**Hand-over after the customer visit: sub-micro hobby servo**

The customer sells flying models and classroom robot kits. They need a sub-micro hobby servo: a small electric actuator that turns its output to the angle set by a pulse. They take 1,000,000 a year.

**Fit**
- It drops into their panel opening of 23.5 x 12.2 mm and is held by two 2 mm screws 28 mm apart.
- At most 35 mm long over the fixing ears, 18 mm deep behind the panel's face and 15 mm high in front of it, without a horn.
- At most 10 g with its lead, without horns and screws. Every gram counts in a model wing.
- Output: the 4.8 mm, 20-tooth spline, because they hold stock of horns for it.
- The pack includes horns for 0.9 mm wire links: to one side, to both sides, at right angles and in 45 degree steps. The longest reach is 12.5 mm.

**Work**
- Stall torque 0.147 N m at 6 V and 0.117 N m at 4.8 V.
- 600 degrees a second at 6 V, unloaded.
- 90 degrees each way from the middle, for pulses of 1 to 2 ms at 50 Hz. A wrong pulse must not destroy it.
- It carries 0.4 kg steadily on a link 12.5 mm from the axis.
- Pupils jam it for some seconds at a time. It has to survive that.

**Supply and lead**
- 4.8 to 6 V from the receiver, at most 3 W when stalled.
- The lead is at least 140 mm long and ends in a three-way socket for 0.64 mm square pins at 2.54 mm. Black is ground, red supply, white the pulse.
- Children tug at the lead. That must not reach the electrical joints.

**Surroundings**
Classrooms, fields and damp store rooms. Coarse dust must stay out; nobody asks for water tightness.

# The design

Heights z are from the servo's floor, x runs from the case's middle toward the cable end.

## What the opening leaves for 0.147 N m

The 12.2 mm opening rules everything. A body 11.7 mm wide leaves about 9.8 mm between the walls at the gears. The motor that fits this width is a 10 mm can with flats 8 mm apart, 12 mm long; its round sides are let into the walls, which keep about 0.74 mm there.

This motor has 12 ohms and gives 1.2 N mm stalled at 0.5 A, so 1.2 / (0.5 - 0.03) = 2.55 N mm per ampere above its free current. Through a bridge of 0.8 ohm:

- 6 V: 6 / 12.8 = 0.47 A, which gives 1.12 N mm.
- 4.8 V: 4.8 / 12.8 = 0.375 A, which gives 0.88 N mm.

At 90% a mesh over four meshes, the reduction must be at least 147 / (1.12 x 0.656) = 200 for 6 V and 117 / (0.88 x 0.656) = 203 for 4.8 V. The motor runs free at 21,000 rpm, so more than 210 to 1 would miss 600 degrees a second. The window is narrow.

The steady load is 0.4 x 9.81 x 12.5 = 49 N mm, a third of stall.

## Where things go

| Choice | Taken | Alternative | Why it loses |
|---|---|---|---|
| Motor | upright, beside the angle sensor: 8 + 8.4 = 16.4 mm of about 21 inside | lying lengthwise | 12 + 8.4 = 20.4 mm leaves no room for wires, and it needs a right-angle mesh |
| Reduction | four spur meshes on shared axes | three meshes | with 3:1 last, the others need 8.2:1 each; 9 teeth then ask for 74, and 74 x 0.2 = 14.8 mm is wider than the opening |
| Gear material | PEEK | brass or nylon | the three compound gears hold about 250 mm³: 0.3 g in PEEK, 2.1 g in brass, which takes 9.6 g past 10 g; damp nylon would yield in a jam |
| Angle sensor | potentiometer on the output's own axis | potentiometer beside it, geared | the extra mesh's backlash enters the reading |
| Upper output bearing | ball bearing | plain hole in the cover | its friction eats the torque margin, as worked below |
| Case | three shells, with a deck in the middle one | two shells | the deck becomes a loose plate, and motor and gear pin lose their common seat |

## 204 to 1 in wheels under 9.5 mm

The meshes are 9:47, 11:45, 11:35 and 7:21, together 204:1. That gives 1.12 x 204 x 0.656 = 150 N mm at 6 V and 118 N mm at 4.8 V.

Forces grow toward the output, so the teeth do too: module 0.2, 0.2, 0.25 and 0.4, with faces in contact of 0.6, 0.9, 2.1 and 3.6 mm. The last mesh carries 150 / 3.81 (the wheel's base radius) = 39 N. Halving its module would double the root stress. The roots are fully rounded.

Gears 1 and 3 run on a middle pin, gear 2 on the potentiometer's shaft. The pin is only 1 mm thick, to leave 0.4 mm of rim under gear 1's pinion teeth; a 1.5 mm pin would leave 0.15. Taken as a point load between deck and cover, the 39 N bend it with 39 x 6.33 x 2.39 / 8.72 = 68 N mm, about 700 MPa, so it is hardened. Wheels pass each other at 0.3 mm, more than their float.

## Keeping the output upright

The output gear slides in a 5 x 8 x 2 mm ball bearing in the top cover. Below, it sits on the potentiometer's 1.3 mm shaft, which the deck guides. The bearing takes 39 x 6.4 / 9.9 = 25 N from the mesh. In a plain greased hole that would cost 25 x 0.15 x 2.5 = 9 N mm, and the margin is 3. A link in a horn's innermost hole adds up to 150 / 4.2 x 15.6 / 9.9 = 56 N.

The shaft's flat starts 1.55 mm inside the gear, so the full round takes the tilt. Its stress at stall is estimated at 350 MPa with a link at 12.5 mm, and a link nearer the axis raises it, so it is hardened too.

A pull on the spline ends on the bearing and the cover. A push, as when a horn is fitted, ends on gear 2 and a boss on the deck. A push leaves the potentiometer free. A pull uses 0.14 mm of its shaft's 0.15 mm end play before the bearing is reached. Damp, warm shells add 9.9 x 0.44% = 0.04 mm, so the potentiometer would take the pull first: the output's float must shrink or the end play grow, and that is to be tested.

A nib on the output wheel meets two ribs in the cover at 95 degrees each way. The potentiometer turns 110 each way, so a wrong pulse cannot drive it into its own ends.

## Lead, board and heat

The three 1.2 mm cores leave downward between a tongue of the middle case and a ramp of the bottom cover. The gap is 1.0 mm and two ridges bite 0.15 mm deeper, so a tug should end there. The base rises 2.5 mm at this end, which leaves room for the bend.

The board (10.5 x 9.7 x 0.8 mm) lies under the potentiometer, held between ribs of two shells. It carries a small controller, its regulator and the motor bridge. When the output is held back for long, the controller is to cut the drive to a third, about 0.9 W; this function isn't in the model yet. The motor then still holds 0.156 A x 2.55 x 204 = 81 N mm before friction helps, against 49.

## What each piece is made of

| Piece | Material | Process | What that asks of the shape |
|---|---|---|---|
| Top, middle and bottom shells | black PA12 | injection moulded | 0.5 degree draft from the seams; every recess opens upward or downward, so no slides |
| Gears 1 to 3, output gear | beige PEEK | injection moulded, three-plate | pin gates in wells, so that the torn pips don't stand out |
| Motor pinion | white PA6 | injection moulded, three-plate | closed end takes the gate |
| Four horns | white PA6 | injection moulded | one common hub |
| Board | FR4 | etched, placed, reflowed | wires soldered into holes |
| Label | PET | die cut | adhesive |
| Motor, potentiometer, bearing, pin, screws, socket | bought | | |

Hobbing the pinions would need run-out beside each wheel, which the stack hasn't got. ABS shells would hold their size better in damp. Nylon flows easily into thin walls and bends for the potentiometer's hooks. It has to be PA12, because the PEEK gears don't swell. PA6 shells would, by about 0.7%, and carry the motor 0.04 mm away from the middle pin. The first mesh's contact ratio would fall from 1.16 to 0.97, so one tooth would let go before the next one meets. PA12 swells by about 0.2% and grows about 0.24% more than PEEK over 40 K, which together leave 1.04.

Bearing and motor nose are pressed in 0.08 mm tight: on 8 mm, damp and warmth take 0.05. A damp PA6 horn grows by 0.03 mm and loses its push fit on the spline; its screw then keeps it on.

## Assembly and opening

1. Press the pinion on the motor; push motor and potentiometer into the middle case from below.
2. Press in the pin; drop on gears 1, 2 and 3.
3. Press the output gear onto the potentiometer's shaft, with an anvil under the shaft. Grease the train.
4. Press the bearing into the top cover by its outer ring; fit the cover with the nib midway between the stops.
5. Solder all wires outside the case and fold the board into its nest.
6. Fit the bottom cover, drive two 1.2 x 18 screws from below through the lower two shells into the top cover, and stick on the label.

The same two screws open both covers. The label crosses the lower seam and has to be cut.

## Against the brief

- **Opening:** met; 23.0 x 11.8 mm over the label, in 23.5 x 12.2. Screw holes 2.03 mm, 28 mm apart.
- **Ears, depth, height:** met; 31.8, 15.9 and 13.6 mm, of 35, 18 and 15.
- **Mass:** 9.6 g by calculation: 8.2 g for the pieces, about 1.2 g for the lead's cores and 0.2 g for the board's parts, solder and grease; to be weighed with the lead.
- **Spline and horns:** met; 20 teeth on 4.8 mm, four horns with 1 mm holes for the 0.9 mm wire, outermost hole at 12.5 mm.
- **Stall torque:** 0.150 and 0.118 N m by calculation. The margin is 1 to 2% and rests on 90% a mesh; to be tested.
- **Speed:** 21,000 / 204 x 6 = 618 degrees a second before gear drag; to be tested.
- **Travel:** met by the mechanism; 90 degrees, stops at 95. The match with pulses of 1 to 2 ms is set in the controller; to be tested. The controller is to keep every pulse within the 90 degrees; if it fails to, a wrong pulse can run the output into the stops and stall it there. For the stall the verdict on jamming holds; the blow of the rotor, at up to 21,000 rpm, has to be worked out for teeth and stops before release.
- **Steady 0.4 kg:** met for torque; at 4.8 V the reduced drive still holds 0.125 x 2.55 x 204 = 65 N mm against 49. The case is estimated to warm by 37 K at the reduced drive; to be tested.
- **Jamming:** to be tested. Tooth roots are estimated at up to 60 MPa at 6 V, under dry nylon's yield but over damp nylon's. So gears 1 to 3 and the output gear are PEEK, which hardly softens in damp and still bears about 80 MPa at the 60 °C of a warmed case: a quarter is left in hand. They are a seventh heavier than in nylon and much dearer. The motor pinion stays nylon. Its force over face and module is 1.3 / (0.6 x 0.2) = 11 N/mm², against 39 / (3.6 x 0.4) = 27 at the output, so its roots see about 25 MPa. The teeth are still the weakest spot, and the price of the mass limit. Before release, damp, warm samples must be jammed at 6 V, again and again. How long the winding bears 0.47² x 12 = 2.65 W sets when the drive must be cut, and is still to be calculated.
- **Supply:** 6 x 0.47 = 2.8 W of 3, met at the nominal 12 ohms. A winding under 11.2 ohms would miss it, so the motor's tolerance must be settled with its maker.
- **Lead and socket:** met; at least 160 mm against 140, three ways at 2.54 mm. The tug is to be tested.
- **Dust:** to be tested. Stepped lips run along about half of the lower seam and two thirds of the upper, but there are no seals, and a gap of 0.14 mm round the output leads to an open bearing.
- **Damp:** swelling is allowed for in the meshes and the seats of bearing and motor, but not yet in the potentiometer's end play; protection from rust isn't shown. Pin and bearing are of steel that rusts, and the board has no coating in the model. Stainless parts or a lasting grease, and a lacquer for the board, are to be chosen.
- **Volume:** shells, gears and horns are moulded, which suits it. The gear bores need ground core pins held to 0.01 mm, which is tight for mouldings; to be tested.

design.py (build123d, millimetres) builds the pieces and their assembly, and ends with product, the parts list, where each made piece names the folder of its shop programs. Its other words: bodies: what moves as one, the first standing still; joins: how the copies of a body hold; joints: a tree, each at 0 in the pose drawn; stops: copies that meet at the end of a range; couples: gears, screws, belts and cables; cables: drawn only; order: each copy with the way it comes from, and how far; show: about six seconds of the product at work; beside: lies by the product; yearly: how many are made in a year; spec: the ratings, loads, sizes and flows of such a product; drives: what moves each axis; tools: tool points with their payload. Part 1 of 2:

FILE: design.py
"""Sub-micro hobby servo: three moulded shells, four spur meshes, motor, potentiometer and board."""

import math
from collections import namedtuple

from build123d import *


# ---- Case. The three shells share one origin, on the floor under the middle of the case.
CASE_L, CASE_W = 23, 11.7  # at the lower seam, the widest place
LOW_SEAM, TOP_SEAM = 7.9, 15.9
DRAFT = 0.5
CORNER_R, EDGE_R = 0.3, 0.15
WALL, LEAD_IN, BORE_LEAD_IN = 0.9, 0.2, 0.12
LIP_H, LIP_PLAY = 0.6, 0.06  # half-wall lips on both rims of the middle case
LIP_SIDE, LIP_END = 17, 5.6  # their lengths
LOW_LIP_FROM = -3.4  # the lower side lips stop short of the motor
POST_X, POST_Y, POST_R = 10.3, 4.6, 1.2  # corner posts behind the screw heads
SCREWS_AT = [(POST_X, -POST_Y), (-POST_X, POST_Y)]  # one diagonal has screws; the other two recesses are empty
PEGS_AT = [(x, -y) for x, y in SCREWS_AT]  # pegs locate the other diagonal
POST_HOLE, PEG_D, PEG_H = 1.4, 1.25, 1.5
CASE_SCREW_D, CASE_SCREW_L = 1.2, 18
CASE_PILOT, PILOT_RUNOUT = 1, 0.55

# ---- Top cover
TAB_SPAN, TAB_W, TAB_T = 31.8, 11.2, 1.2
TAB_HOLE, TAB_PITCH = 2.03, 28  # sub-micro servo mount, for 2 mm screws
ROOF, ROOF_CREASE, ROOF_FALL, ROOF_BLEND = 22.4, -4.8, 1.0, 15
RECESS_END, RECESS_W, RECESS_DEPTH = -10.2, 9.4, 0.2
DIMPLE_X, DIMPLE_D, DIMPLE_DEPTH = -7.1, 1.8, 0.45
TURRET_D, TURRET_TOP, TURRET_HOLE = 11.4, 26.7, 5.25
BOSS_END, BOSS_W, BOSS_TOP, NUB_D, NUB_BLEND = -2.85, 5.5, 25.7, 2.8, 0.6

# ---- Bottom cover
RISE_FROM, RISE = 6.5, 2.5  # the base rises toward the cable end
NOTCH_Y = 3.35  # corner recesses for the screw heads
MOTOR_NOTCH_X, MOTOR_NOTCH_Z = -9.1, 1.1
CABLE_NOTCH_X, CABLE_NOTCH_Z = 8.9, 3.2
TONGUE_W, TONGUE_END, TONGUE_PLAY = 5.3, 3.4, 0.06
LEAD_D, LEAD_SLOT, LEAD_SLOPE = 1.2, 3.8, 45  # the lead leaves downward between tongue and ramp
LEAD_SQUEEZE, LEAD_BITE = 0.2, 0.15  # jaw and ramp clamp the lead over 1.8, and two ridges on the ramp bite deeper
JAW_X, RAMP_X, RIDGES_X = 10, 8.4, (9.6, 10.2)
TONGUE_LIP, TONGUE_LIP_END = 0.5, 4.3  # lips behind the notch's edges keep the tongue from springing out
LABEL_L, LABEL_H, LABEL_T, LABEL_R, LABEL_Z = 15.8, 9, 0.08, 0.2, 10.8

# ---- Gear train: 47/9 x 45/11 x 35/11 x 21/7 = 204 to 1, greased
PIN_X, OUTPUT_X, MOTOR_X = 0, 5.65, -5.55
# Teeth and tip diameters are those of pinion and wheel. The shift is the pinion's; the wheel's follows from the backlash.
# With the bores' play taken up, the contact ratios are 1.16, 1.27, 1.24 and 1.15. In damp shells at 60 °C the first is 1.04.
Mesh = namedtuple("Mesh", "module pressure_angle face teeth tips shift")
MESHES = (  # from the motor to the output
    Mesh(0.2, 20, 0.6, (9, 47), (2.36, 9.48), 0.55),
    Mesh(0.2, 20, 0.9, (11, 45), (2.72, 9.36), 0.2),
    Mesh(0.25, 25, 2.1, (11, 35), (3.3, 8.94), 0),
    Mesh(0.4, 25, 4.1, (7, 21), (3.78, 9.06), 0.3),
)
PINION, WHEEL = 0, 1
FACES = [mesh.face for mesh in MESHES]
TIP_CLEARANCE, BACKLASH = 0.06, 0.03
RUN_PLAY = 0.03  # of bores and journals, whose ground core pins and cavities hold 0.01
STACK_GAP, PIN_FLOAT, OUTPUT_FLOAT = 0.03, 0.15, 0.2  # at each thrust face, and in all for the stack on each axis
WHEEL_GAP = 0.3  # more than two wheels can float and tilt toward each other
END_FLOAT, THRUST_GAP = 0.15, 0.05
PRESS = 0.03  # on the steel shafts, where shoulders or a flat carry the load
SEAT_PRESS = 0.08  # of bearing and motor nose, which stay tight when the shells are damp and at 60 °C
DECK_UNDER, DECK, FIRST_WHEEL_Z = 14.1, 14.9, 15.15
WHEEL_Z = [FIRST_WHEEL_Z + sum(FACES[:k]) + k * WHEEL_GAP for k in range(4)]
OUTPUT_TOP = WHEEL_Z[3] + FACES[3]
PINION_TOPS = (WHEEL_Z[2] - STACK_GAP, WHEEL_Z[3] - STACK_GAP, OUTPUT_TOP)  # of gears 1 to 3
AXES_X = (MOTOR_X, PIN_X, OUTPUT_X, PIN_X, OUTPUT_X)  # motor pinion, gears 1 to 3, output
PIN_D, PIN_L, PIN_Z, PIN_BOSS_D = 1, 14, 11.7, 2.8  # thin and hardened, to leave a rim under the pinions' teeth
THRUST_HUB_D, THRUST_HUB_H = 2, 0.5  # on gear 3: keeps its teeth off the cover, and their cavity under ten times a gap's width
MOTOR_PINION_L, MOTOR_PINION_Z = 1.9, 15  # it ends under the wheel of gear 3
GATE_WELL_D, GATE_WELL_DEPTH, GATE_D, GATE_PIP = 1.4, 0.25, 0.4, 0.15  # wells under the wheels hide the pips of the torn gates
WHEEL_GATES_R, WHEEL_GATES, NIB_GATE_R = 2.6, 3, 3.9

# ---- Output. A pull ends on the bearing. A push ends on gear 2's hub and the deck's boss, before the potentiometer's shaft has used its end play.
SPLINE_D, SPLINE_ROOT, SPLINE_TEETH = 4.8, 4.4, 20  # 4.8 mm micro servo spline
SPLINE_FROM, SPLINE_TOP, SPLINE_CROWN = 26.7, 29.5, 0.7
HORN_PILOT, HORN_PILOT_DEPTH = 1.35, 5
TRAVEL, OVERTRAVEL = 90, 5  # each way from the middle; the stops lie beyond what a pulse can ask
BEARING_BORE, BEARING_D, BEARING_W, BEARING_Z = 5, 8, 2, 24  # MR85, open
SHOULDER_D, BEARING_RELIEF_D, BEARING_RELIEF = 5.7, 7.2, 0.1  # each shoulder touches one ring
SHOULDER_Z = BEARING_Z - OUTPUT_FLOAT + 2 * STACK_GAP
NIB_R, NIB_ARC, STOP_R, STOP_ARC = 4.95, 30, 4.65, 12  # stop nib, as high as the wheel, and the two ribs that it meets
TURRET_BORE = 10.1
HUB_D, RIM_D, RIM_DEPTH = 3.6, 5.6, 2.5  # ring cored out under the output wheel
SOCKET_RELIEF = 0.4  # the gear never bottoms on the potentiometer's shaft
BOSS_CUT = 0.45  # the thrust boss reaches so far toward gear 1

# ---- Motor, potentiometer and board
MOTOR_D, MOTOR_FLATS, MOTOR_L, MOTOR_CAP_L = 10, 8, 12, 1.5
MOTOR_NOSE_D, MOTOR_NOSE_L, MOTOR_TAIL_L, MOTOR_FLOAT = 4, 0.8, 0.5, 0.1
MOTOR_SHAFT_D, MOTOR_SHAFT_L, MOTOR_SHAFT_FLAT = 1, 2.3, 0.4
MOTOR_TAG_Y, MOTOR_TAG_L = 3.1, 0.9
MOTOR_END = DECK_UNDER - MOTOR_L
ARCH_W, ARCH_TOP = 7, 10.6  # the potentiometer's wires pass under the motor's wall
POT_D, POT_FLAT, POT_H, WELL_H, WELL_PRESS = 8.4, 3.9, 3.2, 2.4, 0.1
HOOKS_AT, HOOK_ARC, HOOK_SLOT_ARC = (135, 315), 22, 36  # two hooks catch the potentiometer's back
HOOK_T, HOOK_PLAY, BARB, BARB_LAND, BARB_RAMP, WINDOW_W = 0.6, 0.1, 0.3, 0.2, 0.7, 0.8
BARB_Z = DECK_UNDER - POT_H - HOOK_PLAY
WIPER_D, WIPER_H, POT_END_PLAY = 6, 1.3, 0.15  # each way; the wiper's spring fingers follow it
POT_SHAFT_D, POT_SHAFT_FLAT, POT_SHAFT_TOP = 1.3, 0.4, 23.2
POT_FLAT_FROM = 21.2  # deep in the gear, so that the full round takes the output's tilt
FLAT_CRUSH = 0.04  # the output gear is this tight on the flat, so that it has no turning play
POT_TAG_X, POT_TAG_PITCH, POT_TAG_L = 2.4, 2, 1.2
BOARD_L, BOARD_W, BOARD_T, BOARD_CORNER = 10.5, 9.7, 0.8, 1.9  # it nests between the lips, the motor's wall and the jaw
BOARD_RIBS_X, BOARD_LAP, BOARD_PLAY, BOARD_LEAD_IN = (1.6, 6.6), 0.65, 0.1, 0.15
BOARD_X, BOARD_Z = JAW_X - BOARD_PLAY - BOARD_L / 2, LOW_SEAM - BOARD_T
LEAD_PADS = [(3.5, y) for y in (-1.5, 0, 1.5)]  # pulse, supply, ground; from the board's middle
POT_PADS = [(-4.1, way * MOTOR_TAG_Y / 2) for way in (-1, 0, 1)]  # supply, wiper, ground
MOTOR_PADS = [(-4.1, side * MOTOR_TAG_Y) for side in (-1, 1)]
WIRE_D, WIRE_HOLE, WIRE_BEND, LOOP_R, LOOP_Z = 0.5, 0.7, 2.6, 1.6, 3.2
VOLTS, MOTOR_OHMS, MOTOR_RPM, STALL_TORQUE = 6, 12, 21000, 0.147
POT_SWEEP = 220

LEAD_RUN = [
    (9.4, 0, 4.65, 0), (10.3, 0, 3.75, 0), (11.2, 0, 2.85, 0), (13, -1.2, 1.6, -45), (14.5, -5.5, 1.8, -125), (14.8, -8.8, 1.6, -150),
    (13.8, -12.1, 1.3, -165), (10.4, -14.9, 1.7, -190),
    *[(x, y, 1.5 * LEAD_D, tilt - 270) for x, y, tilt in [
        (5.5, -16.5, 45), (-4, -18.8, 20), (-10, -19.8, 25), (-15, -19.8, 25), (-20.5, -18.4, 30), (-26, -15.2, 30), (-29.2, -10.2, 30), (-29.2, -4.5, 20),
        (-27.3, 1, 5), (-23, 4.2, 0), (-13, 7.6, 0), (-2, 9, 0), (8, 10.5, 0), (13, 10.2, 0), (18, 7.9, 5), (22.5, 2.5, 10), (24.1, -5, 15),
        (24.4, -12.5, 20), (23.6, -18.5, 20), (21.6, -24.3, 20), (17, -29.6, 20), (10, -33.4, 15),
    ]],
    (5, -34.8, 2.3, -265),
]

# ---- Socket on the lead: three ways at 2.54 mm for 0.64 mm square pins
WAY_PITCH, WAY_W, SQUARE_PIN = 2.54, 1.8, 0.64
SOCKET_L, SOCKET_W, SOCKET_T = 14, 7.6, 2.5
SKIRT_L, SKIRT_W, SKIRT_T = 5.5, 7.9, 2.85
LATCH_END, LATCH_W, WINDOW_END, SOCKET_SKIN = 8.3, 1.4, 10.5, 0.35
CONTACT_W, CONTACT_FROM, CONTACT_TO = 1.6, 2.5, 13.3
SOCKET_AT, SOCKET_TURN = (-2.3, -37.7), 176.5

# ---- Horns, which come loose with their screws
HORN_H, HORN_T, HORN_HUB_D, HORN_ARM_W = 4.29, 1.3, 6.7, 4
HORN_RECESS_D, HORN_RECESS_DEPTH, HORN_SCREW_HOLE = 4.3, 0.7, 2
HORN_SOCKET_DEPTH, HORN_GRIP = 2.5, 0.03  # a push fit on the spline
LINK_HOLE, LINK_PITCH = 1, 1.78
DOUBLE_SPAN, DOUBLE_FIRST_HOLE = 28.8, 7.16
CROSS_SPAN, CROSS_ARM_W, CROSS_FIRST_HOLE = 19.36, 3.8, 4.2
SINGLE_ROOT_W, SINGLE_TIP_W = 4.6, 3.2
DISC_D, DISC_HOLES_R = 14, 5.3
HORN_SCREW_D, HORN_SCREW_L = 1.7, 5
MOUNT_SCREW_D, MOUNT_SCREW_L = 2, 8

UP = (Align.CENTER, Align.CENTER, Align.MIN)
DOWN = (Align.CENTER, Align.CENTER, Align.MAX)
FROM_X = (Align.MIN, Align.CENTER)
TO_X = (Align.MAX, Align.CENTER)


def tan(degrees):
    return math.tan(math.radians(degrees))


def polar(radius, degrees):
    return radius * math.cos(math.radians(degrees)), radius * math.sin(math.radians(degrees))


def lean(z):
    """How far draft has drawn the case's walls in at height z."""
    return abs(z - LOW_SEAM) * tan(DRAFT)


def case_outline(z, inset=0.0):
    """The case's plan at height z, or a plan that lies inset inside it."""
    inset += lean(z)
    with BuildSketch(Plane.XY.offset(z)) as plan:
        RectangleRounded(CASE_L - 2 * inset, CASE_W - 2 * inset, CORNER_R)
    return plan.sketch


def room_outline(z):
    """The room inside a shell at height z, between the four corner posts."""
    inset = WALL + lean(z)
    with BuildSketch(Plane.XY.offset(z)) as plan:
        Rectangle(CASE_L - 2 * inset, CASE_W - 2 * inset)
        with GridLocations(2 * POST_X, 2 * POST_Y, 2, 2):
            Circle(POST_R, mode=Mode.SUBTRACT)
    return plan.sketch


def lip_outline(z, play=0.0):
    """The lips at the seam z, on the inner half of each wall; with play, the rebates that take them."""
    start, end = LOW_LIP_FROM if z == LOW_SEAM else -LIP_SIDE / 2, LIP_SIDE / 2
    with BuildSketch(Plane.XY.offset(z)) as plan:
        with Locations(((start + end) / 2, 0)):
            Rectangle(end - start + 6 * play, CASE_W - WALL - 2 * lean(z) + 2 * play)
        Rectangle(CASE_L - WALL - 2 * lean(z) + 2 * play, LIP_END + 6 * play)
        if not play:
            Rectangle(CASE_L - 2 * (WALL + lean(z)), CASE_W - 2 * (WALL + lean(z)), mode=Mode.SUBTRACT)
    return plan.sketch


def core_pin(diameter, length):
    """The room of a drafted core pin that is diameter across at z = 0 and narrows upward."""
    with BuildPart() as pin:
        Cone(diameter / 2, diameter / 2 - length * tan(DRAFT), length, align=UP)
    return pin.part


def sector(inner, outer, start, arc, at):
    """A piece of a ring about the origin of the plane at."""
    with BuildSketch(at) as plan:
        with BuildLine():
            rim = CenterArc((0, 0), outer, start, arc)
            bore = CenterArc((0, 0), inner, start, arc)
            Line(rim @ 0, bore @ 0)
            Line(rim @ 1, bore @ 1)
        make_face()
    return plan.sketch


def flatted(diameter, flat, at):
    """A circle with one flat at x = flat."""
    with BuildSketch(at) as plan:
        Circle(diameter / 2)
        with Locations((flat, 0)):
            Rectangle(diameter, diameter, align=FROM_X if flat > 0 else TO_X, mode=Mode.SUBTRACT)
    return plan.sketch


def tip_radius(stage, member):
    return MESHES[stage].tips[member] / 2


def involute(angle):
    return math.tan(angle) - angle


def gear_outline(stage, member, z=0):
    """Involute teeth with full-round roots, of a mesh's pinion or wheel at height z, with the middle of one tooth on +x."""
    mesh = MESHES[stage]
    teeth, angle = mesh.teeth[member], math.radians(mesh.pressure_angle)
    centres = abs(AXES_X[stage + 1] - AXES_X[stage])
    base_r = mesh.module * teeth / 2 * math.cos(angle)
    tip_r, root_r = tip_radius(stage, member), centres - tip_radius(stage, 1 - member) - TIP_CLEARANCE
    working = math.acos(mesh.module * sum(mesh.teeth) / 2 * math.cos(angle) / centres)
    shifts = (sum(mesh.teeth) * (involute(working) - involute(angle)) - BACKLASH / mesh.module) / (2 * math.tan(angle))
    shift = mesh.shift if member == PINION else shifts - mesh.shift

    def obliquity(radius):
        return math.acos(min(base_r / radius, 1))

    def half_tooth(radius):
        return (math.pi / 2 + 2 * shift * math.tan(angle)) / teeth + involute(angle) - involute(obliquity(radius))

    def flank(radius, side, tooth):
        return polar(radius, tooth * 360 / teeth + side * math.degrees(half_tooth(radius)))

    foot_r = root_r
    for _ in range(10):  # where an arc through the root's floor is tangent to both flanks
        half_gap = math.pi / teeth - half_tooth(foot_r)
        foot_r = root_r / (math.cos(half_gap) - math.sin(half_gap) * math.tan(math.pi / 4 - (half_gap + obliquity(foot_r)) / 2))
    start_r = max(base_r, foot_r)
    radii = [start_r + (tip_r - start_r) * share for share in (0, 0.15, 0.4, 0.7, 1)]
    with BuildSketch(Plane.XY.offset(z)) as plan:
        with BuildLine():
            for k in range(teeth):
                for side in (1, -1):
                    Spline([flank(radius, side, k) for radius in radii])
                ThreePointArc(flank(tip_r, -1, k), polar(tip_r, k * 360 / teeth), flank(tip_r, 1, k))
                ThreePointArc(flank(start_r, 1, k), polar(root_r, (k + 0.5) * 360 / teeth), flank(start_r, -1, k + 1))
        make_face()
    return plan.sketch


def spline_outline(z, grip=0.0):
    """The output's serrations at height z; with grip, the socket of a horn."""
    step = 360 / SPLINE_TEETH
    tooth = [(SPLINE_ROOT, -0.5), (SPLINE_D, -0.14), (SPLINE_D, 0.14)]
    with BuildSketch(Plane.XY.offset(z)) as plan:
        Polygon([polar((d - grip) / 2, (k + share) * step) for k in range(SPLINE_TEETH) for d, share in tooth], align=None)
    return plan.sketch


def roof_height(x):
    """The top of the falling roof at x."""
    return ROOF - ROOF_FALL * (ROOF_CREASE - x) / (ROOF_CREASE + CASE_L / 2)


def above_roof(drop):
    """In the side view, all that lies above the roof once it is lowered by drop."""
    with BuildSketch(Plane.XZ) as side:
        Polygon((-CASE_L, roof_height(-CASE_L) - drop), (ROOF_CREASE, ROOF - drop), (ROOF_CREASE, ROOF + 1), (-CASE_L, ROOF + 1), align=None)
    return side.sketch


def below_base(lift):
    """In the side view, all that lies under the rising base once it is raised by lift."""
    with BuildSketch(Plane.XZ) as side:
        slope = RISE / (CASE_L / 2 - RISE_FROM)
        Polygon((RISE_FROM - lift / slope, 0), (CASE_L, 0), (CASE_L, lift + slope * (CASE_L - RISE_FROM)), align=None)
    return side.sketch


def tongue_edge(x, under=0.0):
    """Height at x of the tongue's slanted end, or of a line that lies the distance under below it."""
    return TONGUE_END + (CASE_L / 2 - EDGE_R - x) * tan(LEAD_SLOPE) - under / math.cos(math.radians(LEAD_SLOPE))


def tongue_lips(play=0.0):
    """The lips on the inner half of the tongue's edges; with play, the rebates that take them."""
    with BuildPart() as lips:
        with BuildSketch(Plane.XY.offset(LOW_SEAM)):
            with Locations((CASE_L / 2 - WALL / 2 + play, 0)):
                Rectangle(WALL / 2 + 3 * play, TONGUE_W + 2 * (TONGUE_LIP + play), align=TO_X)
        extrude(amount=TONGUE_LIP_END - 2 * play - LOW_SEAM, taper=DRAFT)
    return lips.part


def notch_height(x):
    return CABLE_NOTCH_Z if x > 0 else MOTOR_NOTCH_Z


def corner_notches(grow=0.0):
    """The bottom cover's four corner recesses; grown, the walls round them."""
    with BuildPart() as notches:
        for x, x_align in ((CABLE_NOTCH_X - grow, Align.MIN), (MOTOR_NOTCH_X + grow, Align.MAX)):
            for side, y_align in ((1, Align.MIN), (-1, Align.MAX)):
                with Locations((x, side * (NOTCH_Y - grow), 0)):
                    Box(CASE_W / 2, CASE_W / 2, notch_height(x) + grow, align=(x_align, y_align, Align.MIN))
    return notches.part


def board_ribs(z):
    """Ribs on the side walls that lap over the board's edges."""
    inner = BOARD_W / 2 - BOARD_LAP
    with BuildSketch(Plane.XY.offset(z)) as plan:
        with Locations([(x, side * (inner + WALL)) for x in BOARD_RIBS_X for side in (1, -1)]):
            Rectangle(WALL, 2 * WALL)
    return plan.sketch


def make_top_cover():
    ceiling, pinion_room = ROOF - WALL, PINION_TOPS[2] + PIN_FLOAT - 2 * STACK_GAP
    with BuildPart() as room:
        extrude(room_outline(TOP_SEAM), amount=ceiling - TOP_SEAM, taper=DRAFT)
        extrude(above_roof(WALL + RECESS_DEPTH), amount=CASE_W, both=True, mode=Mode.SUBTRACT)
        with Locations((DIMPLE_X, 0, ceiling)):  # keeps the wall even under the dimple
            Cylinder(DIMPLE_D / 2 + WALL / 2, ceiling - roof_height(DIMPLE_X) + WALL + RECESS_DEPTH + DIMPLE_DEPTH, align=DOWN, mode=Mode.SUBTRACT)
        with BuildSketch(Plane((OUTPUT_X, 0, BEARING_Z))):  # the nib's way, which runs in the walls
            Circle(TURRET_BORE / 2)
        extrude(amount=TOP_SEAM - BEARING_Z, taper=-DRAFT)
        with Locations((PIN_X, 0, ceiling)):  # for the pinion of gear 3
            add(core_pin(2 * (tip_radius(3, PINION) + WHEEL_GAP), pinion_room - ceiling))
        stop_at = TRAVEL + OVERTRAVEL + NIB_ARC / 2
        for start in (stop_at, -stop_at - STOP_ARC):  # stop ribs
            rib = sector(STOP_R, CASE_W / 2 + WALL, start, STOP_ARC, Plane((OUTPUT_X, 0, BEARING_Z)))
            extrude(rib, amount=BEARING_Z - WHEEL_Z[3], dir=(0, 0, -1), taper=DRAFT, mode=Mode.SUBTRACT)
        with Locations((OUTPUT_X, 0, BEARING_Z)):
            Cylinder((BEARING_D - SEAT_PRESS) / 2, BEARING_W, align=UP)
            Cylinder(BEARING_RELIEF_D / 2, BEARING_W + BEARING_RELIEF, align=UP)
            Cylinder(TURRET_HOLE / 2, TURRET_TOP - BEARING_Z, align=UP)
        with Locations((PIN_X, 0, pinion_room)):
            Cylinder(PIN_D / 2 + 0.01, PIN_Z + PIN_L + END_FLOAT - pinion_room, align=UP)
            Cone(PIN_D / 2 + 0.2, PIN_D / 2, 0.2, align=UP)
        with Locations((OUTPUT_X, 0, BEARING_Z)):  # lead-in of the bearing seat
            Cone(BEARING_D / 2 + 0.1, BEARING_D / 2 - SEAT_PRESS, 0.35, align=UP)
        extrude(lip_outline(TOP_SEAM, LIP_PLAY), amount=LIP_H + END_FLOAT)
    with BuildPart() as cover:
        extrude(case_outline(TOP_SEAM), amount=ROOF - TOP_SEAM, taper=DRAFT)
        extrude(above_roof(0), amount=CASE_W, both=True, mode=Mode.SUBTRACT)
        fillet(cover.edges().sort_by_distance((ROOF_CREASE, 0, ROOF))[0], ROOF_BLEND)
        rim = [e for e in cover.edges() if e.bounding_box().min.Z > ceiling - ROOF_FALL and (abs(e.center().Y) > 1 or abs(e.center().X) > POST_X)]
        fillet(rim, EDGE_R)
        with BuildSketch(Plane.XZ):  # shallow panel in the falling roof
            Polygon((RECESS_END, roof_height(RECESS_END) - RECESS_DEPTH), (ROOF_CREASE, ROOF - RECESS_DEPTH / 2), (ROOF_CREASE, ROOF + 1), (RECESS_END, ROOF + 1), align=None)
        extrude(amount=RECESS_W / 2, both=True, mode=Mode.SUBTRACT)
        dimple_r = (DIMPLE_D**2 / 4 + DIMPLE_DEPTH**2) / (2 * DIMPLE_DEPTH)
        with Locations((DIMPLE_X, 0, roof_height(DIMPLE_X) - RECESS_DEPTH / 2 - DIMPLE_DEPTH + dimple_r)):
            Sphere(dimple_r, rotation=(90, 0, 0), mode=Mode.SUBTRACT)
        foot = Plane.XY.offset(ROOF - 2 * EDGE_R)
        with BuildSketch(foot):
            with Locations((BOSS_END, 0)):
                RectangleRounded(OUTPUT_X - BOSS_END, BOSS_W, CORNER_R, align=FROM_X)
        extrude(amount=BOSS_TOP - foot.origin.Z, taper=DRAFT)
        fillet(cover.edges().group_by(Axis.Z)[-1], EDGE_R)
        with BuildSketch(foot):  # turret and nub, blended into each other
            reach, turret_reach = NUB_D / 2 + NUB_BLEND, TURRET_D / 2 + NUB_BLEND
            along = ((OUTPUT_X - PIN_X) ** 2 + reach**2 - turret_reach**2) / (2 * (OUTPUT_X - PIN_X))
            blends = [(PIN_X + along, side * math.sqrt(reach**2 - along**2)) for side in (-1, 1)]
            Polygon((PIN_X, 0), blends[0], (OUTPUT_X, 0), blends[1], align=None)
            with Locations(blends):
                Circle(NUB_BLEND, mode=Mode.SUBTRACT)
            with Locations((OUTPUT_X, 0)):
                Circle(TURRET_D / 2)
            with Locations((PIN_X, 0)):
                Circle(NUB_D / 2)
        extrude(amount=TURRET_TOP - foot.origin.Z, taper=DRAFT)
        fillet(cover.edges().group_by(Axis.Z)[-1], EDGE_R)
        with BuildPart() as tabs:
            with BuildSketch(Plane.XY.offset(TOP_SEAM)):
                RectangleRounded(TAB_SPAN, TAB_W, CORNER_R)
            extrude(amount=TAB_T, taper=DRAFT)
            fillet(tabs.edges().group_by(Axis.Z)[-1], EDGE_R)
            with Locations((0, 0, TOP_SEAM + TAB_T)), GridLocations(TAB_PITCH, 0, 2, 1):
                Hole(TAB_HOLE / 2)
            fillet([wire.edge() for wire in tabs.faces().sort_by(Axis.Z)[-1].inner_wires()], EDGE_R)
        add(room.part, mode=Mode.SUBTRACT)
        for x, y in SCREWS_AT:
            with Locations((x, y, TOP_SEAM)):
                add(core_pin(CASE_PILOT, notch_height(x) + CASE_SCREW_L + PILOT_RUNOUT - TOP_SEAM), mode=Mode.SUBTRACT)
                Cone(CASE_SCREW_D / 2, CASE_PILOT / 2 - 0.02, 0.3, align=UP, mode=Mode.SUBTRACT)
        with Locations([(x, y, TOP_SEAM) for x, y in PEGS_AT]):
            Cylinder(PEG_D / 2, PEG_H, align=DOWN)
        chamfer(cover.edges().group_by(Axis.Z)[0], 0.2)
    return cover.part


def hook_window(at):
    """The room of the pin that comes through the deck and forms a hook's barb."""
    with BuildPart() as window:
        plan = sector(POT_D / 2 - WINDOW_W, POT_D / 2, at - HOOK_ARC / 2, HOOK_ARC, Plane((OUTPUT_X, 0, BARB_Z)))
        extrude(plan, amount=DECK - BARB_Z, dir=(0, 0, 1))
    return window.part


def make_middle_case():
    depth, inside = DECK_UNDER - LOW_SEAM, CASE_L / 2 - WALL
    deck_under = Plane.XY.offset(DECK_UNDER)
    with BuildPart() as motor_wall:  # its two legs stop the board's end
        with BuildSketch(deck_under):
            with Locations((MOTOR_X + MOTOR_FLATS / 2, 0)):
                Rectangle(WALL, CASE_W - 1.5 * WALL, align=FROM_X)
        extrude(amount=-depth - LIP_H, taper=DRAFT)
        with BuildSketch():
            Rectangle(CASE_L, ARCH_W)
        extrude(amount=ARCH_TOP, taper=DRAFT, mode=Mode.SUBTRACT)
    with BuildPart() as room:
        extrude(room_outline(LOW_SEAM), amount=depth, taper=DRAFT)
        with BuildSketch(deck_under):  # rib on the motor's other flat
            with Locations((MOTOR_X - MOTOR_FLATS / 2, 0)):
                Rectangle(2 * WALL, WALL, align=TO_X)
        extrude(amount=1.5 - depth, taper=DRAFT, mode=Mode.SUBTRACT)
        with BuildSketch(deck_under):  # well of the potentiometer
            with Locations((OUTPUT_X, 0)):
                Circle(POT_D / 2 + WALL)
                Rectangle(CASE_L / 2, CASE_W, align=FROM_X)
        extrude(amount=-WELL_H, taper=DRAFT, mode=Mode.SUBTRACT)
        with BuildSketch(deck_under):  # boss of the middle pin
            with Locations((PIN_X, 0)):
                Circle(PIN_D / 2 + 0.7)
        extrude(amount=PIN_Z - WALL - DECK_UNDER, taper=DRAFT, mode=Mode.SUBTRACT)
        extrude(flatted(POT_D - WELL_PRESS, -POT_FLAT, Plane((OUTPUT_X, 0, DECK_UNDER))), amount=-WELL_H)
        with Locations((OUTPUT_X, 0, DECK_UNDER - WELL_H)):
            Cone(POT_D / 2 + 0.15, POT_FLAT - 0.1, 0.5, align=UP)
        for at in HOOKS_AT:  # slots that free the hooks
            slot = sector(POT_FLAT, POT_D / 2 + 2 * HOOK_T - HOOK_PLAY, at - HOOK_SLOT_ARC / 2, HOOK_SLOT_ARC, Plane((OUTPUT_X, 0, DECK_UNDER)))
            extrude(slot, amount=WELL_H, dir=(0, 0, -1))
        extrude(board_ribs(DECK_UNDER), amount=-depth, taper=DRAFT, mode=Mode.SUBTRACT)
    with BuildPart() as case:
        extrude(case_outline(LOW_SEAM), amount=TOP_SEAM - LOW_SEAM, taper=DRAFT)
        extrude(lip_outline(TOP_SEAM), amount=LIP_H)
        extrude(lip_outline(LOW_SEAM), amount=-LIP_H)
        with BuildSketch(Plane.XY.offset(LOW_SEAM)):  # tongue that closes the notch over the lead
            with Locations((CASE_L / 2, 0)):
                Rectangle(WALL, TONGUE_W, align=TO_X)
        extrude(amount=TONGUE_END - LOW_SEAM, taper=DRAFT)
        add(tongue_lips())
        add(room.part, mode=Mode.SUBTRACT)
        add(motor_wall.part)
        with BuildSketch(Plane.XY.offset(DECK_UNDER - WELL_H + 0.5)):  # jaw behind the tongue
            with Locations((JAW_X, 0)):
                Rectangle(inside + WALL / 3 - JAW_X, LEAD_SLOT, align=FROM_X)
        extrude(amount=TONGUE_END - (DECK_UNDER - WELL_H + 0.5), taper=DRAFT)
        with BuildSketch(Plane.XZ):
            Polygon((RAMP_X, TONGUE_END), (CASE_L / 2 - EDGE_R, TONGUE_END), (RAMP_X, tongue_edge(RAMP_X)), align=None)
        extrude(amount=LEAD_SLOT / 2, both=True, mode=Mode.SUBTRACT)
        with BuildSketch(Plane.XY.offset(LOW_SEAM - LIP_H)):  # lead-in of the board's nest
            with Locations((BOARD_X - BOARD_L / 2 - BOARD_PLAY - BOARD_LEAD_IN, 0)):
                Rectangle(BOARD_L - BOARD_CORNER / 2, BOARD_W + 2 * (BOARD_PLAY + BOARD_LEAD_IN), align=FROM_X)
        extrude(amount=3 * BOARD_LEAD_IN, taper=30, mode=Mode.SUBTRACT)
        with BuildPart(mode=Mode.SUBTRACT):  # the motor's round sides run in the walls
            with BuildSketch(deck_under):
                with Locations((MOTOR_X, 0)):
                    Circle(MOTOR_D / 2 + LIP_PLAY)
            extrude(amount=-depth - LIP_H, taper=-DRAFT)
            with Locations((MOTOR_X, 0, 0)):
                Box(MOTOR_FLATS / 2, CASE_W, DECK_UNDER, align=UP, mode=Mode.INTERSECT)
        extrude(room_outline(TOP_SEAM), amount=DECK - TOP_SEAM, mode=Mode.SUBTRACT)
        for at in HOOKS_AT:
            side = at - HOOK_ARC / 2
            with BuildSketch(Plane((OUTPUT_X, 0, 0), x_dir=polar(1, side), z_dir=polar(1, side - 90))):
                face, barb, back, land = POT_D / 2, POT_D / 2 - BARB, POT_D / 2 + HOOK_T, BARB_Z - BARB_LAND
                Polygon((face, DECK_UNDER), (face, BARB_Z), (barb, BARB_Z), (barb, land), (face + HOOK_PLAY, land - BARB_RAMP), (back, land - BARB_RAMP), (back, DECK_UNDER), align=None)
            revolve(axis=Axis((OUTPUT_X, 0, 0), (0, 0, 1)), revolution_arc=HOOK_ARC)
            add(hook_window(at), mode=Mode.SUBTRACT)
        with BuildPart():  # thrust boss under gear 2, cut back to clear gear 1, on a rib from wall to wall
            with Locations((OUTPUT_X, 0, DECK)):
                Cylinder(PIN_BOSS_D / 2, WHEEL_Z[1] - STACK_GAP - DECK, align=UP)
                Box(WALL, CASE_W - WALL, WHEEL_Z[1] - WHEEL_GAP - DECK, align=UP)
            with Locations((OUTPUT_X - BOSS_CUT, 0, DECK)):
                Box(PIN_BOSS_D, PIN_BOSS_D, PIN_BOSS_D, align=(Align.MAX, Align.CENTER, Align.MIN), mode=Mode.SUBTRACT)
        with Locations((PIN_X, 0, DECK)):  # thrust boss under gear 1
            Cylinder(PIN_BOSS_D / 2, WHEEL_Z[0] - STACK_GAP - DECK, align=UP)
        with Locations((PIN_X, 0, WHEEL_Z[0] - STACK_GAP)):
            CounterSinkHole((PIN_D - PRESS) / 2, PIN_D / 2 + 0.15, WHEEL_Z[0] - STACK_GAP - PIN_Z, 90)
        with Locations((OUTPUT_X, 0, DECK_UNDER)):
            Cylinder((POT_SHAFT_D + RUN_PLAY) / 2, WHEEL_Z[1] - DECK_UNDER, align=UP, mode=Mode.SUBTRACT)
            Cone(POT_SHAFT_D / 2 + 0.2, POT_SHAFT_D / 2, 0.2, align=UP, mode=Mode.SUBTRACT)
        with Locations((MOTOR_X, 0, DECK_UNDER)):
            Cylinder((MOTOR_NOSE_D - SEAT_PRESS) / 2, DECK - DECK_UNDER, align=UP, mode=Mode.SUBTRACT)
            Cone(MOTOR_NOSE_D / 2 + 0.12, MOTOR_NOSE_D / 2 - SEAT_PRESS, LEAD_IN, align=UP, mode=Mode.SUBTRACT)
        for seam, turn in ((LOW_SEAM, 0), (TOP_SEAM, 180)):  # holes in the posts, cored from both ends
            with Locations([Location((x, y, seam), (turn, 0, 0)) for x, y in SCREWS_AT + PEGS_AT]):
                add(core_pin(POST_HOLE, (TOP_SEAM - LOW_SEAM) / 2), mode=Mode.SUBTRACT)
    return case.part


def bottom_cover_skin():
    with BuildPart() as skin:
        extrude(case_outline(LOW_SEAM), amount=-LOW_SEAM, taper=DRAFT)
        extrude(below_base(0), amount=CASE_W, both=True, mode=Mode.SUBTRACT)
        add(corner_notches(), mode=Mode.SUBTRACT)
    return skin.part


def make_bottom_cover():
    depth, ledge = LOW_SEAM - WALL, BOARD_Z - BOARD_PLAY
    with BuildPart() as room:
        extrude(room_outline(LOW_SEAM), amount=-depth, taper=DRAFT)
        extrude(below_base(WALL + 0.1), amount=CASE_W, both=True, mode=Mode.SUBTRACT)
        add(corner_notches(WALL), mode=Mode.SUBTRACT)
        with BuildPart():  # the motor's round sides run in the walls
            with BuildSketch(Plane.XY.offset(MOTOR_END - 0.3)):
                with Locations((MOTOR_X, 0)):
                    Circle(MOTOR_D / 2 + LIP_PLAY)
            extrude(amount=LOW_SEAM - MOTOR_END + 0.3, taper=-DRAFT)
            with Locations((MOTOR_X, 0, 0)):
                Box(MOTOR_FLATS / 2, CASE_W, LOW_SEAM, align=UP, mode=Mode.INTERSECT)
        with Locations((MOTOR_X, 0, WALL)):  # ring that backs the motor up
            pad = MOTOR_END - MOTOR_FLOAT - WALL
            Cylinder(MOTOR_NOSE_D / 2 + 0.1 + WALL / 1.5, pad, align=UP, mode=Mode.SUBTRACT)
            Cylinder(MOTOR_NOSE_D / 2 + 0.1, pad, align=UP)
        extrude(board_ribs(0), amount=ledge, taper=DRAFT, mode=Mode.SUBTRACT)
        with BuildSketch():  # saddle between the corner recesses, for the lead's ramp
            with Locations((RAMP_X, 0)):
                Rectangle(CASE_L / 2 - RAMP_X, 2 * NOTCH_Y, align=FROM_X)
        extrude(amount=CABLE_NOTCH_Z + WALL, taper=DRAFT, mode=Mode.SUBTRACT)
        add(tongue_lips(LIP_PLAY))
        extrude(lip_outline(LOW_SEAM, LIP_PLAY), amount=-LIP_H - END_FLOAT)
    with BuildPart() as cover:
        add(bottom_cover_skin())
        add(room.part, mode=Mode.SUBTRACT)
        with BuildSketch(Plane.YZ.offset(CASE_L / 2)):  # notch for the tongue, open to the seam
            with Locations((0, TONGUE_END - 2 * TONGUE_PLAY)):
                Trapezoid(TONGUE_W + 2 * TONGUE_PLAY - 2 * lean(TONGUE_END), LOW_SEAM, 90 + DRAFT, align=(Align.CENTER, Align.MIN))
        extrude(amount=-WALL - 2 * TONGUE_PLAY, mode=Mode.SUBTRACT)
        with BuildSketch(Plane.XZ):  # ramp on which the jaw grips the lead; its ridges are steps that draw upward
            gap, step = LEAD_D - LEAD_SQUEEZE, LEAD_BITE / math.sin(math.radians(LEAD_SLOPE))
            ridges = [(x + out, tongue_edge(x + down, gap)) for x in RIDGES_X for out, down in ((-step, -step), (0, -step), (0, 0))]
            ramp = [(RAMP_X, tongue_edge(RAMP_X, gap)), *ridges, (CASE_L / 2, tongue_edge(CASE_L / 2, gap))]
            Polygon(*ramp, (CASE_L / 2, LOW_SEAM), (RAMP_X, LOW_SEAM), align=None)
            with Locations((CASE_L / 2 - WALL, 0)):
                Rectangle(WALL, LOW_SEAM, align=(Align.MIN, Align.MIN))
        extrude(amount=LEAD_SLOT / 2, both=True, mode=Mode.SUBTRACT)
        with Locations([Location((x, y, LOW_SEAM), (180, 0, 0)) for x, y in SCREWS_AT]):
            Cylinder(POST_HOLE / 2, LOW_SEAM, align=UP, mode=Mode.SUBTRACT)
        with Locations([(x, y, LOW_SEAM) for x, y in PEGS_AT]):
            Cylinder(PEG_D / 2, PEG_H, align=UP)
        chamfer(cover.edges().group_by(Axis.Z)[-1], 0.2)
    return cover.part


def gate_well():
    with BuildPart() as well:
        Cone(GATE_WELL_D / 2, GATE_WELL_D / 2 - GATE_WELL_DEPTH / 2, GATE_WELL_DEPTH, align=UP)
        with Locations((0, 0, GATE_WELL_DEPTH)):
            Cone(GATE_D / 2, GATE_D / 2 + GATE_PIP / 3, GATE_PIP, align=DOWN, mode=Mode.SUBTRACT)
    return well.part


def compound_gear(stage, shaft_d, hub=0.0):
    """The wheel of one mesh, standing on z = 0, with the pinion of the next on top, which may end in a plain hub."""
    height = PINION_TOPS[stage] - WHEEL_Z[stage]
    with BuildPart() as gear:
        extrude(gear_outline(stage, WHEEL), amount=FACES[stage], dir=(0, 0, 1))
        extrude(gear_outline(stage + 1, PINION, FACES[stage]), amount=height - hub - FACES[stage], dir=(0, 0, 1))
        if hub:
            Cylinder(THRUST_HUB_D / 2, height, align=UP)
        Cylinder((shaft_d + RUN_PLAY) / 2, height, align=UP, mode=Mode.SUBTRACT)
        Cone(shaft_d / 2 + BORE_LEAD_IN, shaft_d / 2, BORE_LEAD_IN, align=UP, mode=Mode.SUBTRACT)
        with PolarLocations(WHEEL_GATES_R, WHEEL_GATES):
            add(gate_well(), mode=Mode.SUBTRACT)
    return gear.part


def make_gear_1():
    return compound_gear(0, PIN_D)


def make_gear_2():
    return compound_gear(1, POT_SHAFT_D)


def make_gear_3():
    return compound_gear(2, PIN_D, THRUST_HUB_H)


def make_output_gear():
    shoulder, collar, top, flat_from, socket = (z - WHEEL_Z[3] for z in (SHOULDER_Z, SPLINE_FROM, SPLINE_TOP, POT_FLAT_FROM, POT_SHAFT_TOP))
    with BuildPart() as crown:
        Cylinder(SPLINE_D / 2 + 0.1, top, align=UP)
        fillet(crown.edges().group_by(Axis.Z)[-1], SPLINE_CROWN + 0.1)
    with BuildPart() as spline:
        extrude(spline_outline(collar), amount=top - collar)
        add(crown.part, mode=Mode.INTERSECT)
    with BuildPart() as gear:
        Cylinder((BEARING_BORE - RUN_PLAY) / 2, collar, align=UP)  # slides in the bearing
        chamfer(gear.edges().group_by(Axis.Z)[-1], 0.3, 0.07)
        Cylinder(SHOULDER_D / 2, shoulder, align=UP)
        extrude(gear_outline(3, WHEEL), amount=FACES[3], dir=(0, 0, 1))
        extrude(sector(RIM_D / 2, NIB_R, -NIB_ARC / 2, NIB_ARC, Plane.XY), amount=FACES[3], dir=(0, 0, 1))
        add(spline.part)
        with BuildSketch():
            Circle(RIM_D / 2)
            Circle(HUB_D / 2, mode=Mode.SUBTRACT)
        extrude(amount=RIM_DEPTH, mode=Mode.SUBTRACT)
        Cylinder((POT_SHAFT_D - PRESS) / 2, flat_from + SOCKET_RELIEF, align=UP, mode=Mode.SUBTRACT)
        extrude(flatted(POT_SHAFT_D - PRESS, POT_SHAFT_FLAT - FLAT_CRUSH, Plane.XY), amount=socket + SOCKET_RELIEF, mode=Mode.SUBTRACT)
        Cone(POT_SHAFT_D / 2 + BORE_LEAD_IN, POT_SHAFT_D / 2 - PRESS, LEAD_IN, align=UP, mode=Mode.SUBTRACT)
        with Locations((NIB_GATE_R, 0, 0)):
            add(gate_well(), mode=Mode.SUBTRACT)
        with Locations((0, 0, top)):
            CounterSinkHole(HORN_PILOT / 2, HORN_PILOT / 2 + 0.1, HORN_PILOT_DEPTH, 90)
    return gear.part


def make_motor_pinion():
    """Its closed end stops on the motor's shaft and ties the thin rim together."""
    with BuildPart() as pinion:
        extrude(gear_outline(0, PINION), amount=MOTOR_PINION_L, dir=(0, 0, 1))
        extrude(flatted(MOTOR_SHAFT_D - PRESS, MOTOR_SHAFT_FLAT, Plane.XY), amount=DECK_UNDER + MOTOR_SHAFT_L - MOTOR_PINION_Z, mode=Mode.SUBTRACT)
        Cone(MOTOR_SHAFT_D / 2 + 0.03, MOTOR_SHAFT_FLAT - 0.02, LEAD_IN, align=UP, mode=Mode.SUBTRACT)
    return pinion.part


def make_label():
    with BuildPart() as label:
        with BuildSketch():
            RectangleRounded(LABEL_L, LABEL_H, LABEL_R)
        extrude(amount=LABEL_T)
    return label.part


def board_corners():
    """The board's outline; two corners are cut to clear the posts."""
    x, y = BOARD_L / 2, BOARD_W / 2
    return [(-x, -y), (x - BOARD_CORNER, -y), (x, BOARD_CORNER - y), (x, y - BOARD_CORNER), (x - BOARD_CORNER, y), (-x, y)]


def make_control_board():
    with BuildPart() as board:
        with BuildSketch():
            Polygon(board_corners(), align=None)
            with Locations(LEAD_PADS + POT_PADS + MOTOR_PADS):
                Circle(WIRE_HOLE / 2, mode=Mode.SUBTRACT)
        extrude(amount=BOARD_T)
    return board.part


def horn(plan):
    """A horn with the given arms: its face lies on z = 0, and its splined socket opens upward."""
    with BuildPart() as part:
        extrude(plan, amount=HORN_T)
        Cylinder(HORN_HUB_D / 2, HORN_H, align=UP)
        extrude(spline_outline(HORN_H, HORN_GRIP), amount=-HORN_SOCKET_DEPTH, mode=Mode.SUBTRACT)
        with Locations((0, 0, HORN_H)):
            Cone(SPLINE_ROOT / 2 - 0.05, SPLINE_D / 2 + 0.15, 0.4, align=DOWN, mode=Mode.SUBTRACT)
        Cylinder(HORN_RECESS_D / 2, HORN_RECESS_DEPTH, align=UP, mode=Mode.SUBTRACT)
        Hole(HORN_SCREW_HOLE / 2)
    return part.part


def link_holes(first, count, arms):
    return [polar(first + k * LINK_PITCH, arm * 360 / arms) for arm in range(arms) for k in range(count)]

def make_double_horn():
    with BuildSketch() as plan:
        SlotOverall(DOUBLE_SPAN, HORN_ARM_W)
        with Locations(link_holes(DOUBLE_FIRST_HOLE, 4, 2)):
            Circle(LINK_HOLE / 2, mode=Mode.SUBTRACT)
    return horn(plan.sketch)


def make_cross_horn():
    with BuildSketch() as plan:
        with PolarLocations(0, 2, angular_range=180):
            SlotOverall(CROSS_SPAN, CROSS_ARM_W)
        with Locations(link_holes(CROSS_FIRST_HOLE, 3, 4)):
            Circle(LINK_HOLE / 2, mode=Mode.SUBTRACT)
    return horn(plan.sketch)


def make_single_horn():
    tip = DOUBLE_SPAN / 2 - SINGLE_TIP_W / 2
    with BuildSketch() as plan:
        Polygon((0, -SINGLE_ROOT_W / 2), (tip, -SINGLE_TIP_W / 2), (tip, SINGLE_TIP_W / 2), (0, SINGLE_ROOT_W / 2), align=None)
        with Locations((tip, 0)):
            Circle(SINGLE_TIP_W / 2)
        with Locations(link_holes(DOUBLE_FIRST_HOLE, 4, 1)):
            Circle(LINK_HOLE / 2, mode=Mode.SUBTRACT)
    return horn(plan.sketch)


def make_disc_horn():
    with BuildSketch() as plan:
        Circle(DISC_D / 2)
        with PolarLocations(DISC_HOLES_R, 8):
            Circle(LINK_HOLE / 2, mode=Mode.SUBTRACT)
    return horn(plan.sketch)


# ---- Bought parts


def motor_outline(z, inset=0.0):
    with BuildSketch(Plane.XY.offset(z)) as plan:
        Circle(MOTOR_D / 2 - inset)
        Rectangle(MOTOR_FLATS - 2 * inset, MOTOR_D, mode=Mode.INTERSECT)
    return plan.sketch


def make_motor_can():
    """Drawn can with its two ferrite magnets; the front face lies on z = 0."""
    length, sheet = MOTOR_L - MOTOR_CAP_L, 0.4
    with BuildPart() as can:
        extrude(motor_outline(0), amount=-length)
        fillet(can.edges().group_by(Axis.Z)[-1], sheet)
        Cylinder(MOTOR_NOSE_D / 2, MOTOR_NOSE_L, align=UP)
        with Locations((0, 0, -sheet)):
            Cylinder(MOTOR_FLATS / 2 - sheet, length, align=DOWN, mode=Mode.SUBTRACT)
        Hole((MOTOR_SHAFT_D + 0.04) / 2)
    return can.part


def make_motor_cap():
    """Brush cap with the rear bush and two solder tags."""
    with BuildPart() as cap:
        extrude(motor_outline(-MOTOR_L), amount=MOTOR_CAP_L)
        with Locations((0, 0, -MOTOR_L)):
            Cylinder(MOTOR_NOSE_D / 2, MOTOR_TAIL_L, align=DOWN)
            Cylinder((MOTOR_SHAFT_D + 0.04) / 2, MOTOR_CAP_L, align=UP, mode=Mode.SUBTRACT)
            with GridLocations(0, 2 * MOTOR_TAG_Y, 1, 2):
                Box(1, 0.2, MOTOR_TAG_L, align=DOWN)
    return cap.part


def make_motor_rotor():
    """Flatted shaft, three-pole armature and commutator."""
    armature_r, stack_top, stack_l = MOTOR_FLATS / 2 - 0.7, -1.6, 6
    with BuildPart() as rotor:
        with Locations((0, 0, MOTOR_SHAFT_L)):
            Cylinder(MOTOR_SHAFT_D / 2, MOTOR_SHAFT_L + MOTOR_L - THRUST_GAP, align=DOWN)
        chamfer(rotor.edges().group_by(Axis.Z)[-1], 0.1)
        with Locations((MOTOR_SHAFT_FLAT, 0, MOTOR_NOSE_L + THRUST_GAP)):
            Box(MOTOR_SHAFT_D, MOTOR_SHAFT_D, MOTOR_SHAFT_L, align=(Align.MIN, Align.CENTER, Align.MIN), mode=Mode.SUBTRACT)
        with BuildSketch(Plane.XY.offset(stack_top)):
            Circle(armature_r)
            with PolarLocations(armature_r, 3):
                Rectangle(armature_r, 0.8, mode=Mode.SUBTRACT)
        extrude(amount=-stack_l)
        with Locations((0, 0, MOTOR_CAP_L - MOTOR_L + THRUST_GAP)):
            Cylinder(1, MOTOR_L - MOTOR_CAP_L - 0.4 - 2 * THRUST_GAP, align=UP)
    return rotor.part


def make_potentiometer_body():
    """Its front face lies on z = 0; a flat keys it in the well."""
    with BuildPart() as body:
        extrude(flatted(POT_D, -POT_FLAT, Plane.XY), amount=-POT_H)
        chamfer(body.edges().group_by(Axis.Z)[-1], 0.2)
        with Locations((POT_TAG_X, 0, -POT_H)), GridLocations(0, POT_TAG_PITCH, 1, 3):
            Box(0.2, 0.9, POT_TAG_L, align=DOWN)
        Hole((POT_SHAFT_D + THRUST_GAP) / 2)
        with Locations((0, 0, -POT_H / 2)):  # room of the wiper, over the carbon track
            Cylinder(WIPER_D / 2 + POT_END_PLAY, WIPER_H + 2 * POT_END_PLAY, mode=Mode.SUBTRACT)
    return body.part


def make_potentiometer_shaft():
    top, flat_from = POT_SHAFT_TOP - DECK_UNDER, POT_FLAT_FROM - DECK_UNDER
    with BuildPart() as shaft:
        with Locations((0, 0, top)):
            Cylinder(POT_SHAFT_D / 2, top + POT_H + POT_END_PLAY, align=DOWN)
        chamfer(shaft.edges().group_by(Axis.Z)[-1], 0.15)
        with Locations((0, 0, -POT_H / 2)):  # wiper disc
            Cylinder(WIPER_D / 2, WIPER_H)
        with Locations((0, 0, -POT_H - POT_END_PLAY)):  # riveted centre contact
            Cylinder(POT_SHAFT_D, 0.3, align=DOWN)
        with Locations((POT_SHAFT_FLAT, 0, flat_from)):
            Box(POT_SHAFT_D, POT_SHAFT_D, top, align=(Align.MIN, Align.CENTER, Align.MIN), mode=Mode.SUBTRACT)
    return shaft.part


def bearing_ring(bore, outside):
    with BuildPart() as ring:
        with BuildSketch():
            Circle(outside / 2)
            Circle(bore / 2, mode=Mode.SUBTRACT)
        extrude(amount=BEARING_W)
        chamfer(ring.edges().filter_by(GeomType.CIRCLE), 0.08)
    return ring.part


def make_bearing_inner_ring():
    return bearing_ring(BEARING_BORE, SHOULDER_D + 0.2)


def make_bearing_outer_ring():
    """With the balls and their cage."""
    return bearing_ring(SHOULDER_D + 0.3, BEARING_D)


def make_middle_pin():
    with BuildPart() as pin:
        Cylinder(PIN_D / 2, PIN_L, align=UP)
        chamfer(pin.edges().filter_by(GeomType.CIRCLE), PIN_D / 10)
    return pin.part


def head_size(d):
    """Diameter and height of a tapping screw's pan head."""
    return 1.9 * d, 0.83 * d


def tapping_screw(d, length):
    """Cross-recessed pan head on z = 0, shank toward -z."""
    head_d, head_h = head_size(d)
    with BuildPart() as screw:
        Cylinder(head_d / 2, head_h, align=UP)
        fillet(screw.edges().group_by(Axis.Z)[-1], head_h / 2)
        Cylinder(d / 2, length - 0.8 * d, align=DOWN)
        with Locations((0, 0, -length)):
            Cone(0.1 * d, d / 2, 0.8 * d, align=UP)
        for plane in (Plane.XZ, Plane.YZ):
            with BuildSketch(plane):
                Polygon((-0.15 * d, head_h / 4), (0.15 * d, head_h / 4), (0.55 * d, head_h), (-0.55 * d, head_h), align=None)
            extrude(amount=0.11 * d, both=True, mode=Mode.SUBTRACT)
    return screw.part


def make_case_screw():
    return tapping_screw(CASE_SCREW_D, CASE_SCREW_L)


def make_horn_screw():
    return tapping_screw(HORN_SCREW_D, HORN_SCREW_L)


def make_mounting_screw():
    return tapping_screw(MOUNT_SCREW_D, MOUNT_SCREW_L)


def make_socket_housing():
    """x runs from the wires' end to the nose; the face with the latches lies on z = 0."""
    along = (Align.MIN, Align.CENTER, Align.MAX)
    with BuildPart() as housing:
        Box(SOCKET_L, SOCKET_W, SOCKET_T, align=along)
        chamfer(housing.edges().filter_by(Axis.X).group_by(Axis.Z)[0], 0.3)  # keys it in a receiver
        Box(SKIRT_L, SKIRT_W, SKIRT_T, align=along)
        with Locations((SKIRT_L, 0, 0)):
            Box(WINDOW_END - SKIRT_L, SKIRT_W, 0.15, align=along, mode=Mode.SUBTRACT)
        with GridLocations(0, WAY_PITCH, 1, 3):
            with Locations((0, 0, -SOCKET_SKIN)):
                Box(CONTACT_TO + THRUST_GAP, WAY_W, WAY_W, align=along, mode=Mode.SUBTRACT)
                Box(SKIRT_L - 1, WAY_PITCH - SOCKET_SKIN, SKIRT_T - 2 * SOCKET_SKIN, align=along, mode=Mode.SUBTRACT)
            with Locations((SKIRT_L, 0, 0)):
                Box(WINDOW_END - SKIRT_L, WAY_W, SOCKET_SKIN, align=along, mode=Mode.SUBTRACT)
                Box(LATCH_END - SKIRT_L, LATCH_W, SOCKET_SKIN, align=along)
            with Locations((SOCKET_L, 0, -SOCKET_T / 2)):
                Box(2, SQUARE_PIN + 0.3, SQUARE_PIN + 0.3, mode=Mode.SUBTRACT)
    return housing.part


def make_socket_contact():
    """Crimp barrel, the hump that the latch holds, and the box for the pin; its axis is x."""
    along = (Align.MIN, Align.CENTER, Align.CENTER)
    with BuildPart() as contact:
        with BuildSketch(Plane.YZ.offset(CONTACT_FROM)):
            Circle(CONTACT_W / 2)
        extrude(amount=LATCH_END - CONTACT_FROM + THRUST_GAP)
        with Locations((LATCH_END + THRUST_GAP, 0, 0)):
            Box(CONTACT_TO - LATCH_END - THRUST_GAP, CONTACT_W, WAY_W - THRUST_GAP, align=along)
            with Locations((0, 0, WAY_W / 2)):
                Box(1.2, LATCH_W, 0.5, align=along)
        with Locations((LATCH_END - 1, 0, 0)):
            Box(SOCKET_L, SQUARE_PIN, SQUARE_PIN, align=along, mode=Mode.SUBTRACT)
        with BuildSketch(Plane.YZ.offset(CONTACT_FROM)):
            Circle(LEAD_D / 2 + 0.02)
        extrude(amount=1.5, mode=Mode.SUBTRACT)
    return contact.part


# ---- Places


def gear_angles():
    """How far the motor pinion, gears 1 to 3 and the output stand turned, so that each tooth meets a gap."""
    angles = [0.0]
    for stage in (3, 2, 1, 0):
        pinion, wheel = MESHES[stage].teeth
        toward = 0 if AXES_X[stage] > AXES_X[stage + 1] else 180
        turn = toward + 180 + 180 / pinion - (angles[0] - toward) * wheel / pinion
        angles.insert(0, turn % (360 / pinion))
    return angles


GEAR_PLACES = [Location((x, 0, z), (0, 0, turn)) for x, z, turn in zip(AXES_X, [MOTOR_PINION_Z, *WHEEL_Z], gear_angles())]
MOTOR_PLACE = Location((MOTOR_X, 0, DECK_UNDER))
POT_PLACE = Location((OUTPUT_X, 0, DECK_UNDER))
BEARING_PLACE = Location((OUTPUT_X, 0, BEARING_Z))
LABEL_PLACE = Location((0, lean(LABEL_Z) - CASE_W / 2, LABEL_Z), (90 - DRAFT, 0, 0))
SOCKET_PLACE = Location((*SOCKET_AT, SKIRT_W / 2), (0, 0, SOCKET_TURN)) * Rot(-90, 0, 0)
CONTACT_PLACES = [SOCKET_PLACE * Pos(0, way * WAY_PITCH, -SOCKET_T / 2) for way in (1, 0, -1)]  # pulse, supply, ground
KIT_PLACE = Rot(0, 0, 41)


def lying_screw(d, length, x, y, turn):
    """A screw on the floor, on the rim of its head and its point."""
    head_r = head_size(d)[0] / 2
    tilt = math.degrees(math.atan((head_r - d / 2) / (length - 0.8 * d)))
    return KIT_PLACE * Location((x, y, head_r * math.cos(math.radians(tilt))), (0, 0, turn)) * Rot(90 - tilt, 0, 0)


def wire(d, colour, stations):
    """A wire through the stations, each a point and the way in which it runs there."""
    return {"d": d, "finish": f"{colour} plastic", "through": [["case", list(point), list(heading)] for point, heading in stations]}


def cable(d, colour, points, first, last):
    """A wire through the points, which sets out along first and arrives along last."""
    points = [Vector(point) for point in points]
    steps = [(b - a).normalized() for a, b in zip(points, points[1:])]
    headings = [Vector(first), *[(a + b).normalized() for a, b in zip(steps, steps[1:])], Vector(last)]
    return wire(d, colour, zip(points, headings))


def on_board(pad, z):
    return BOARD_X + pad[0], pad[1], z


def lead_core(way, colour):
    """One core of the ribbon (0 pulse, 1 supply, 2 ground), from its pad to its contact."""
    middle = [Vector(place[:3]) for place in LEAD_RUN]
    points = [on_board(LEAD_PADS[way], BOARD_Z)]
    for k, (*_, roll) in enumerate(LEAD_RUN):
        heading = (middle[min(k + 1, len(middle) - 1)] - middle[max(k - 1, 0)]).normalized()
        if middle[k].Y == 0:  # flat in the clamp
            heading = Vector(ALONG)
        across = Vector(ABOVE).cross(heading).normalized().rotate(Axis((0, 0, 0), heading), roll)
        points.append(middle[k] + across * (way - 1) * LEAD_D)
    points += [(CONTACT_PLACES[way] * Pos(x, 0, 0)).position for x in (0, CONTACT_FROM + 1)]
    return cable(LEAD_D, colour, points, BELOW, polar(1, SOCKET_TURN))


def motor_wire(way, colour):
    """From a tag under the motor along the floor, and up into the board."""
    x, y, _ = on_board(MOTOR_PADS[way], BOARD_Z)
    tag_z = MOTOR_END - 0.6
    stations = [((MOTOR_X + 0.5, y, tag_z), ALONG), ((x - WIRE_BEND, y, tag_z), ALONG), ((x, y, tag_z + WIRE_BEND), ABOVE), ((x, y, BOARD_Z), ABOVE)]
    return wire(WIRE_D, colour, stations)
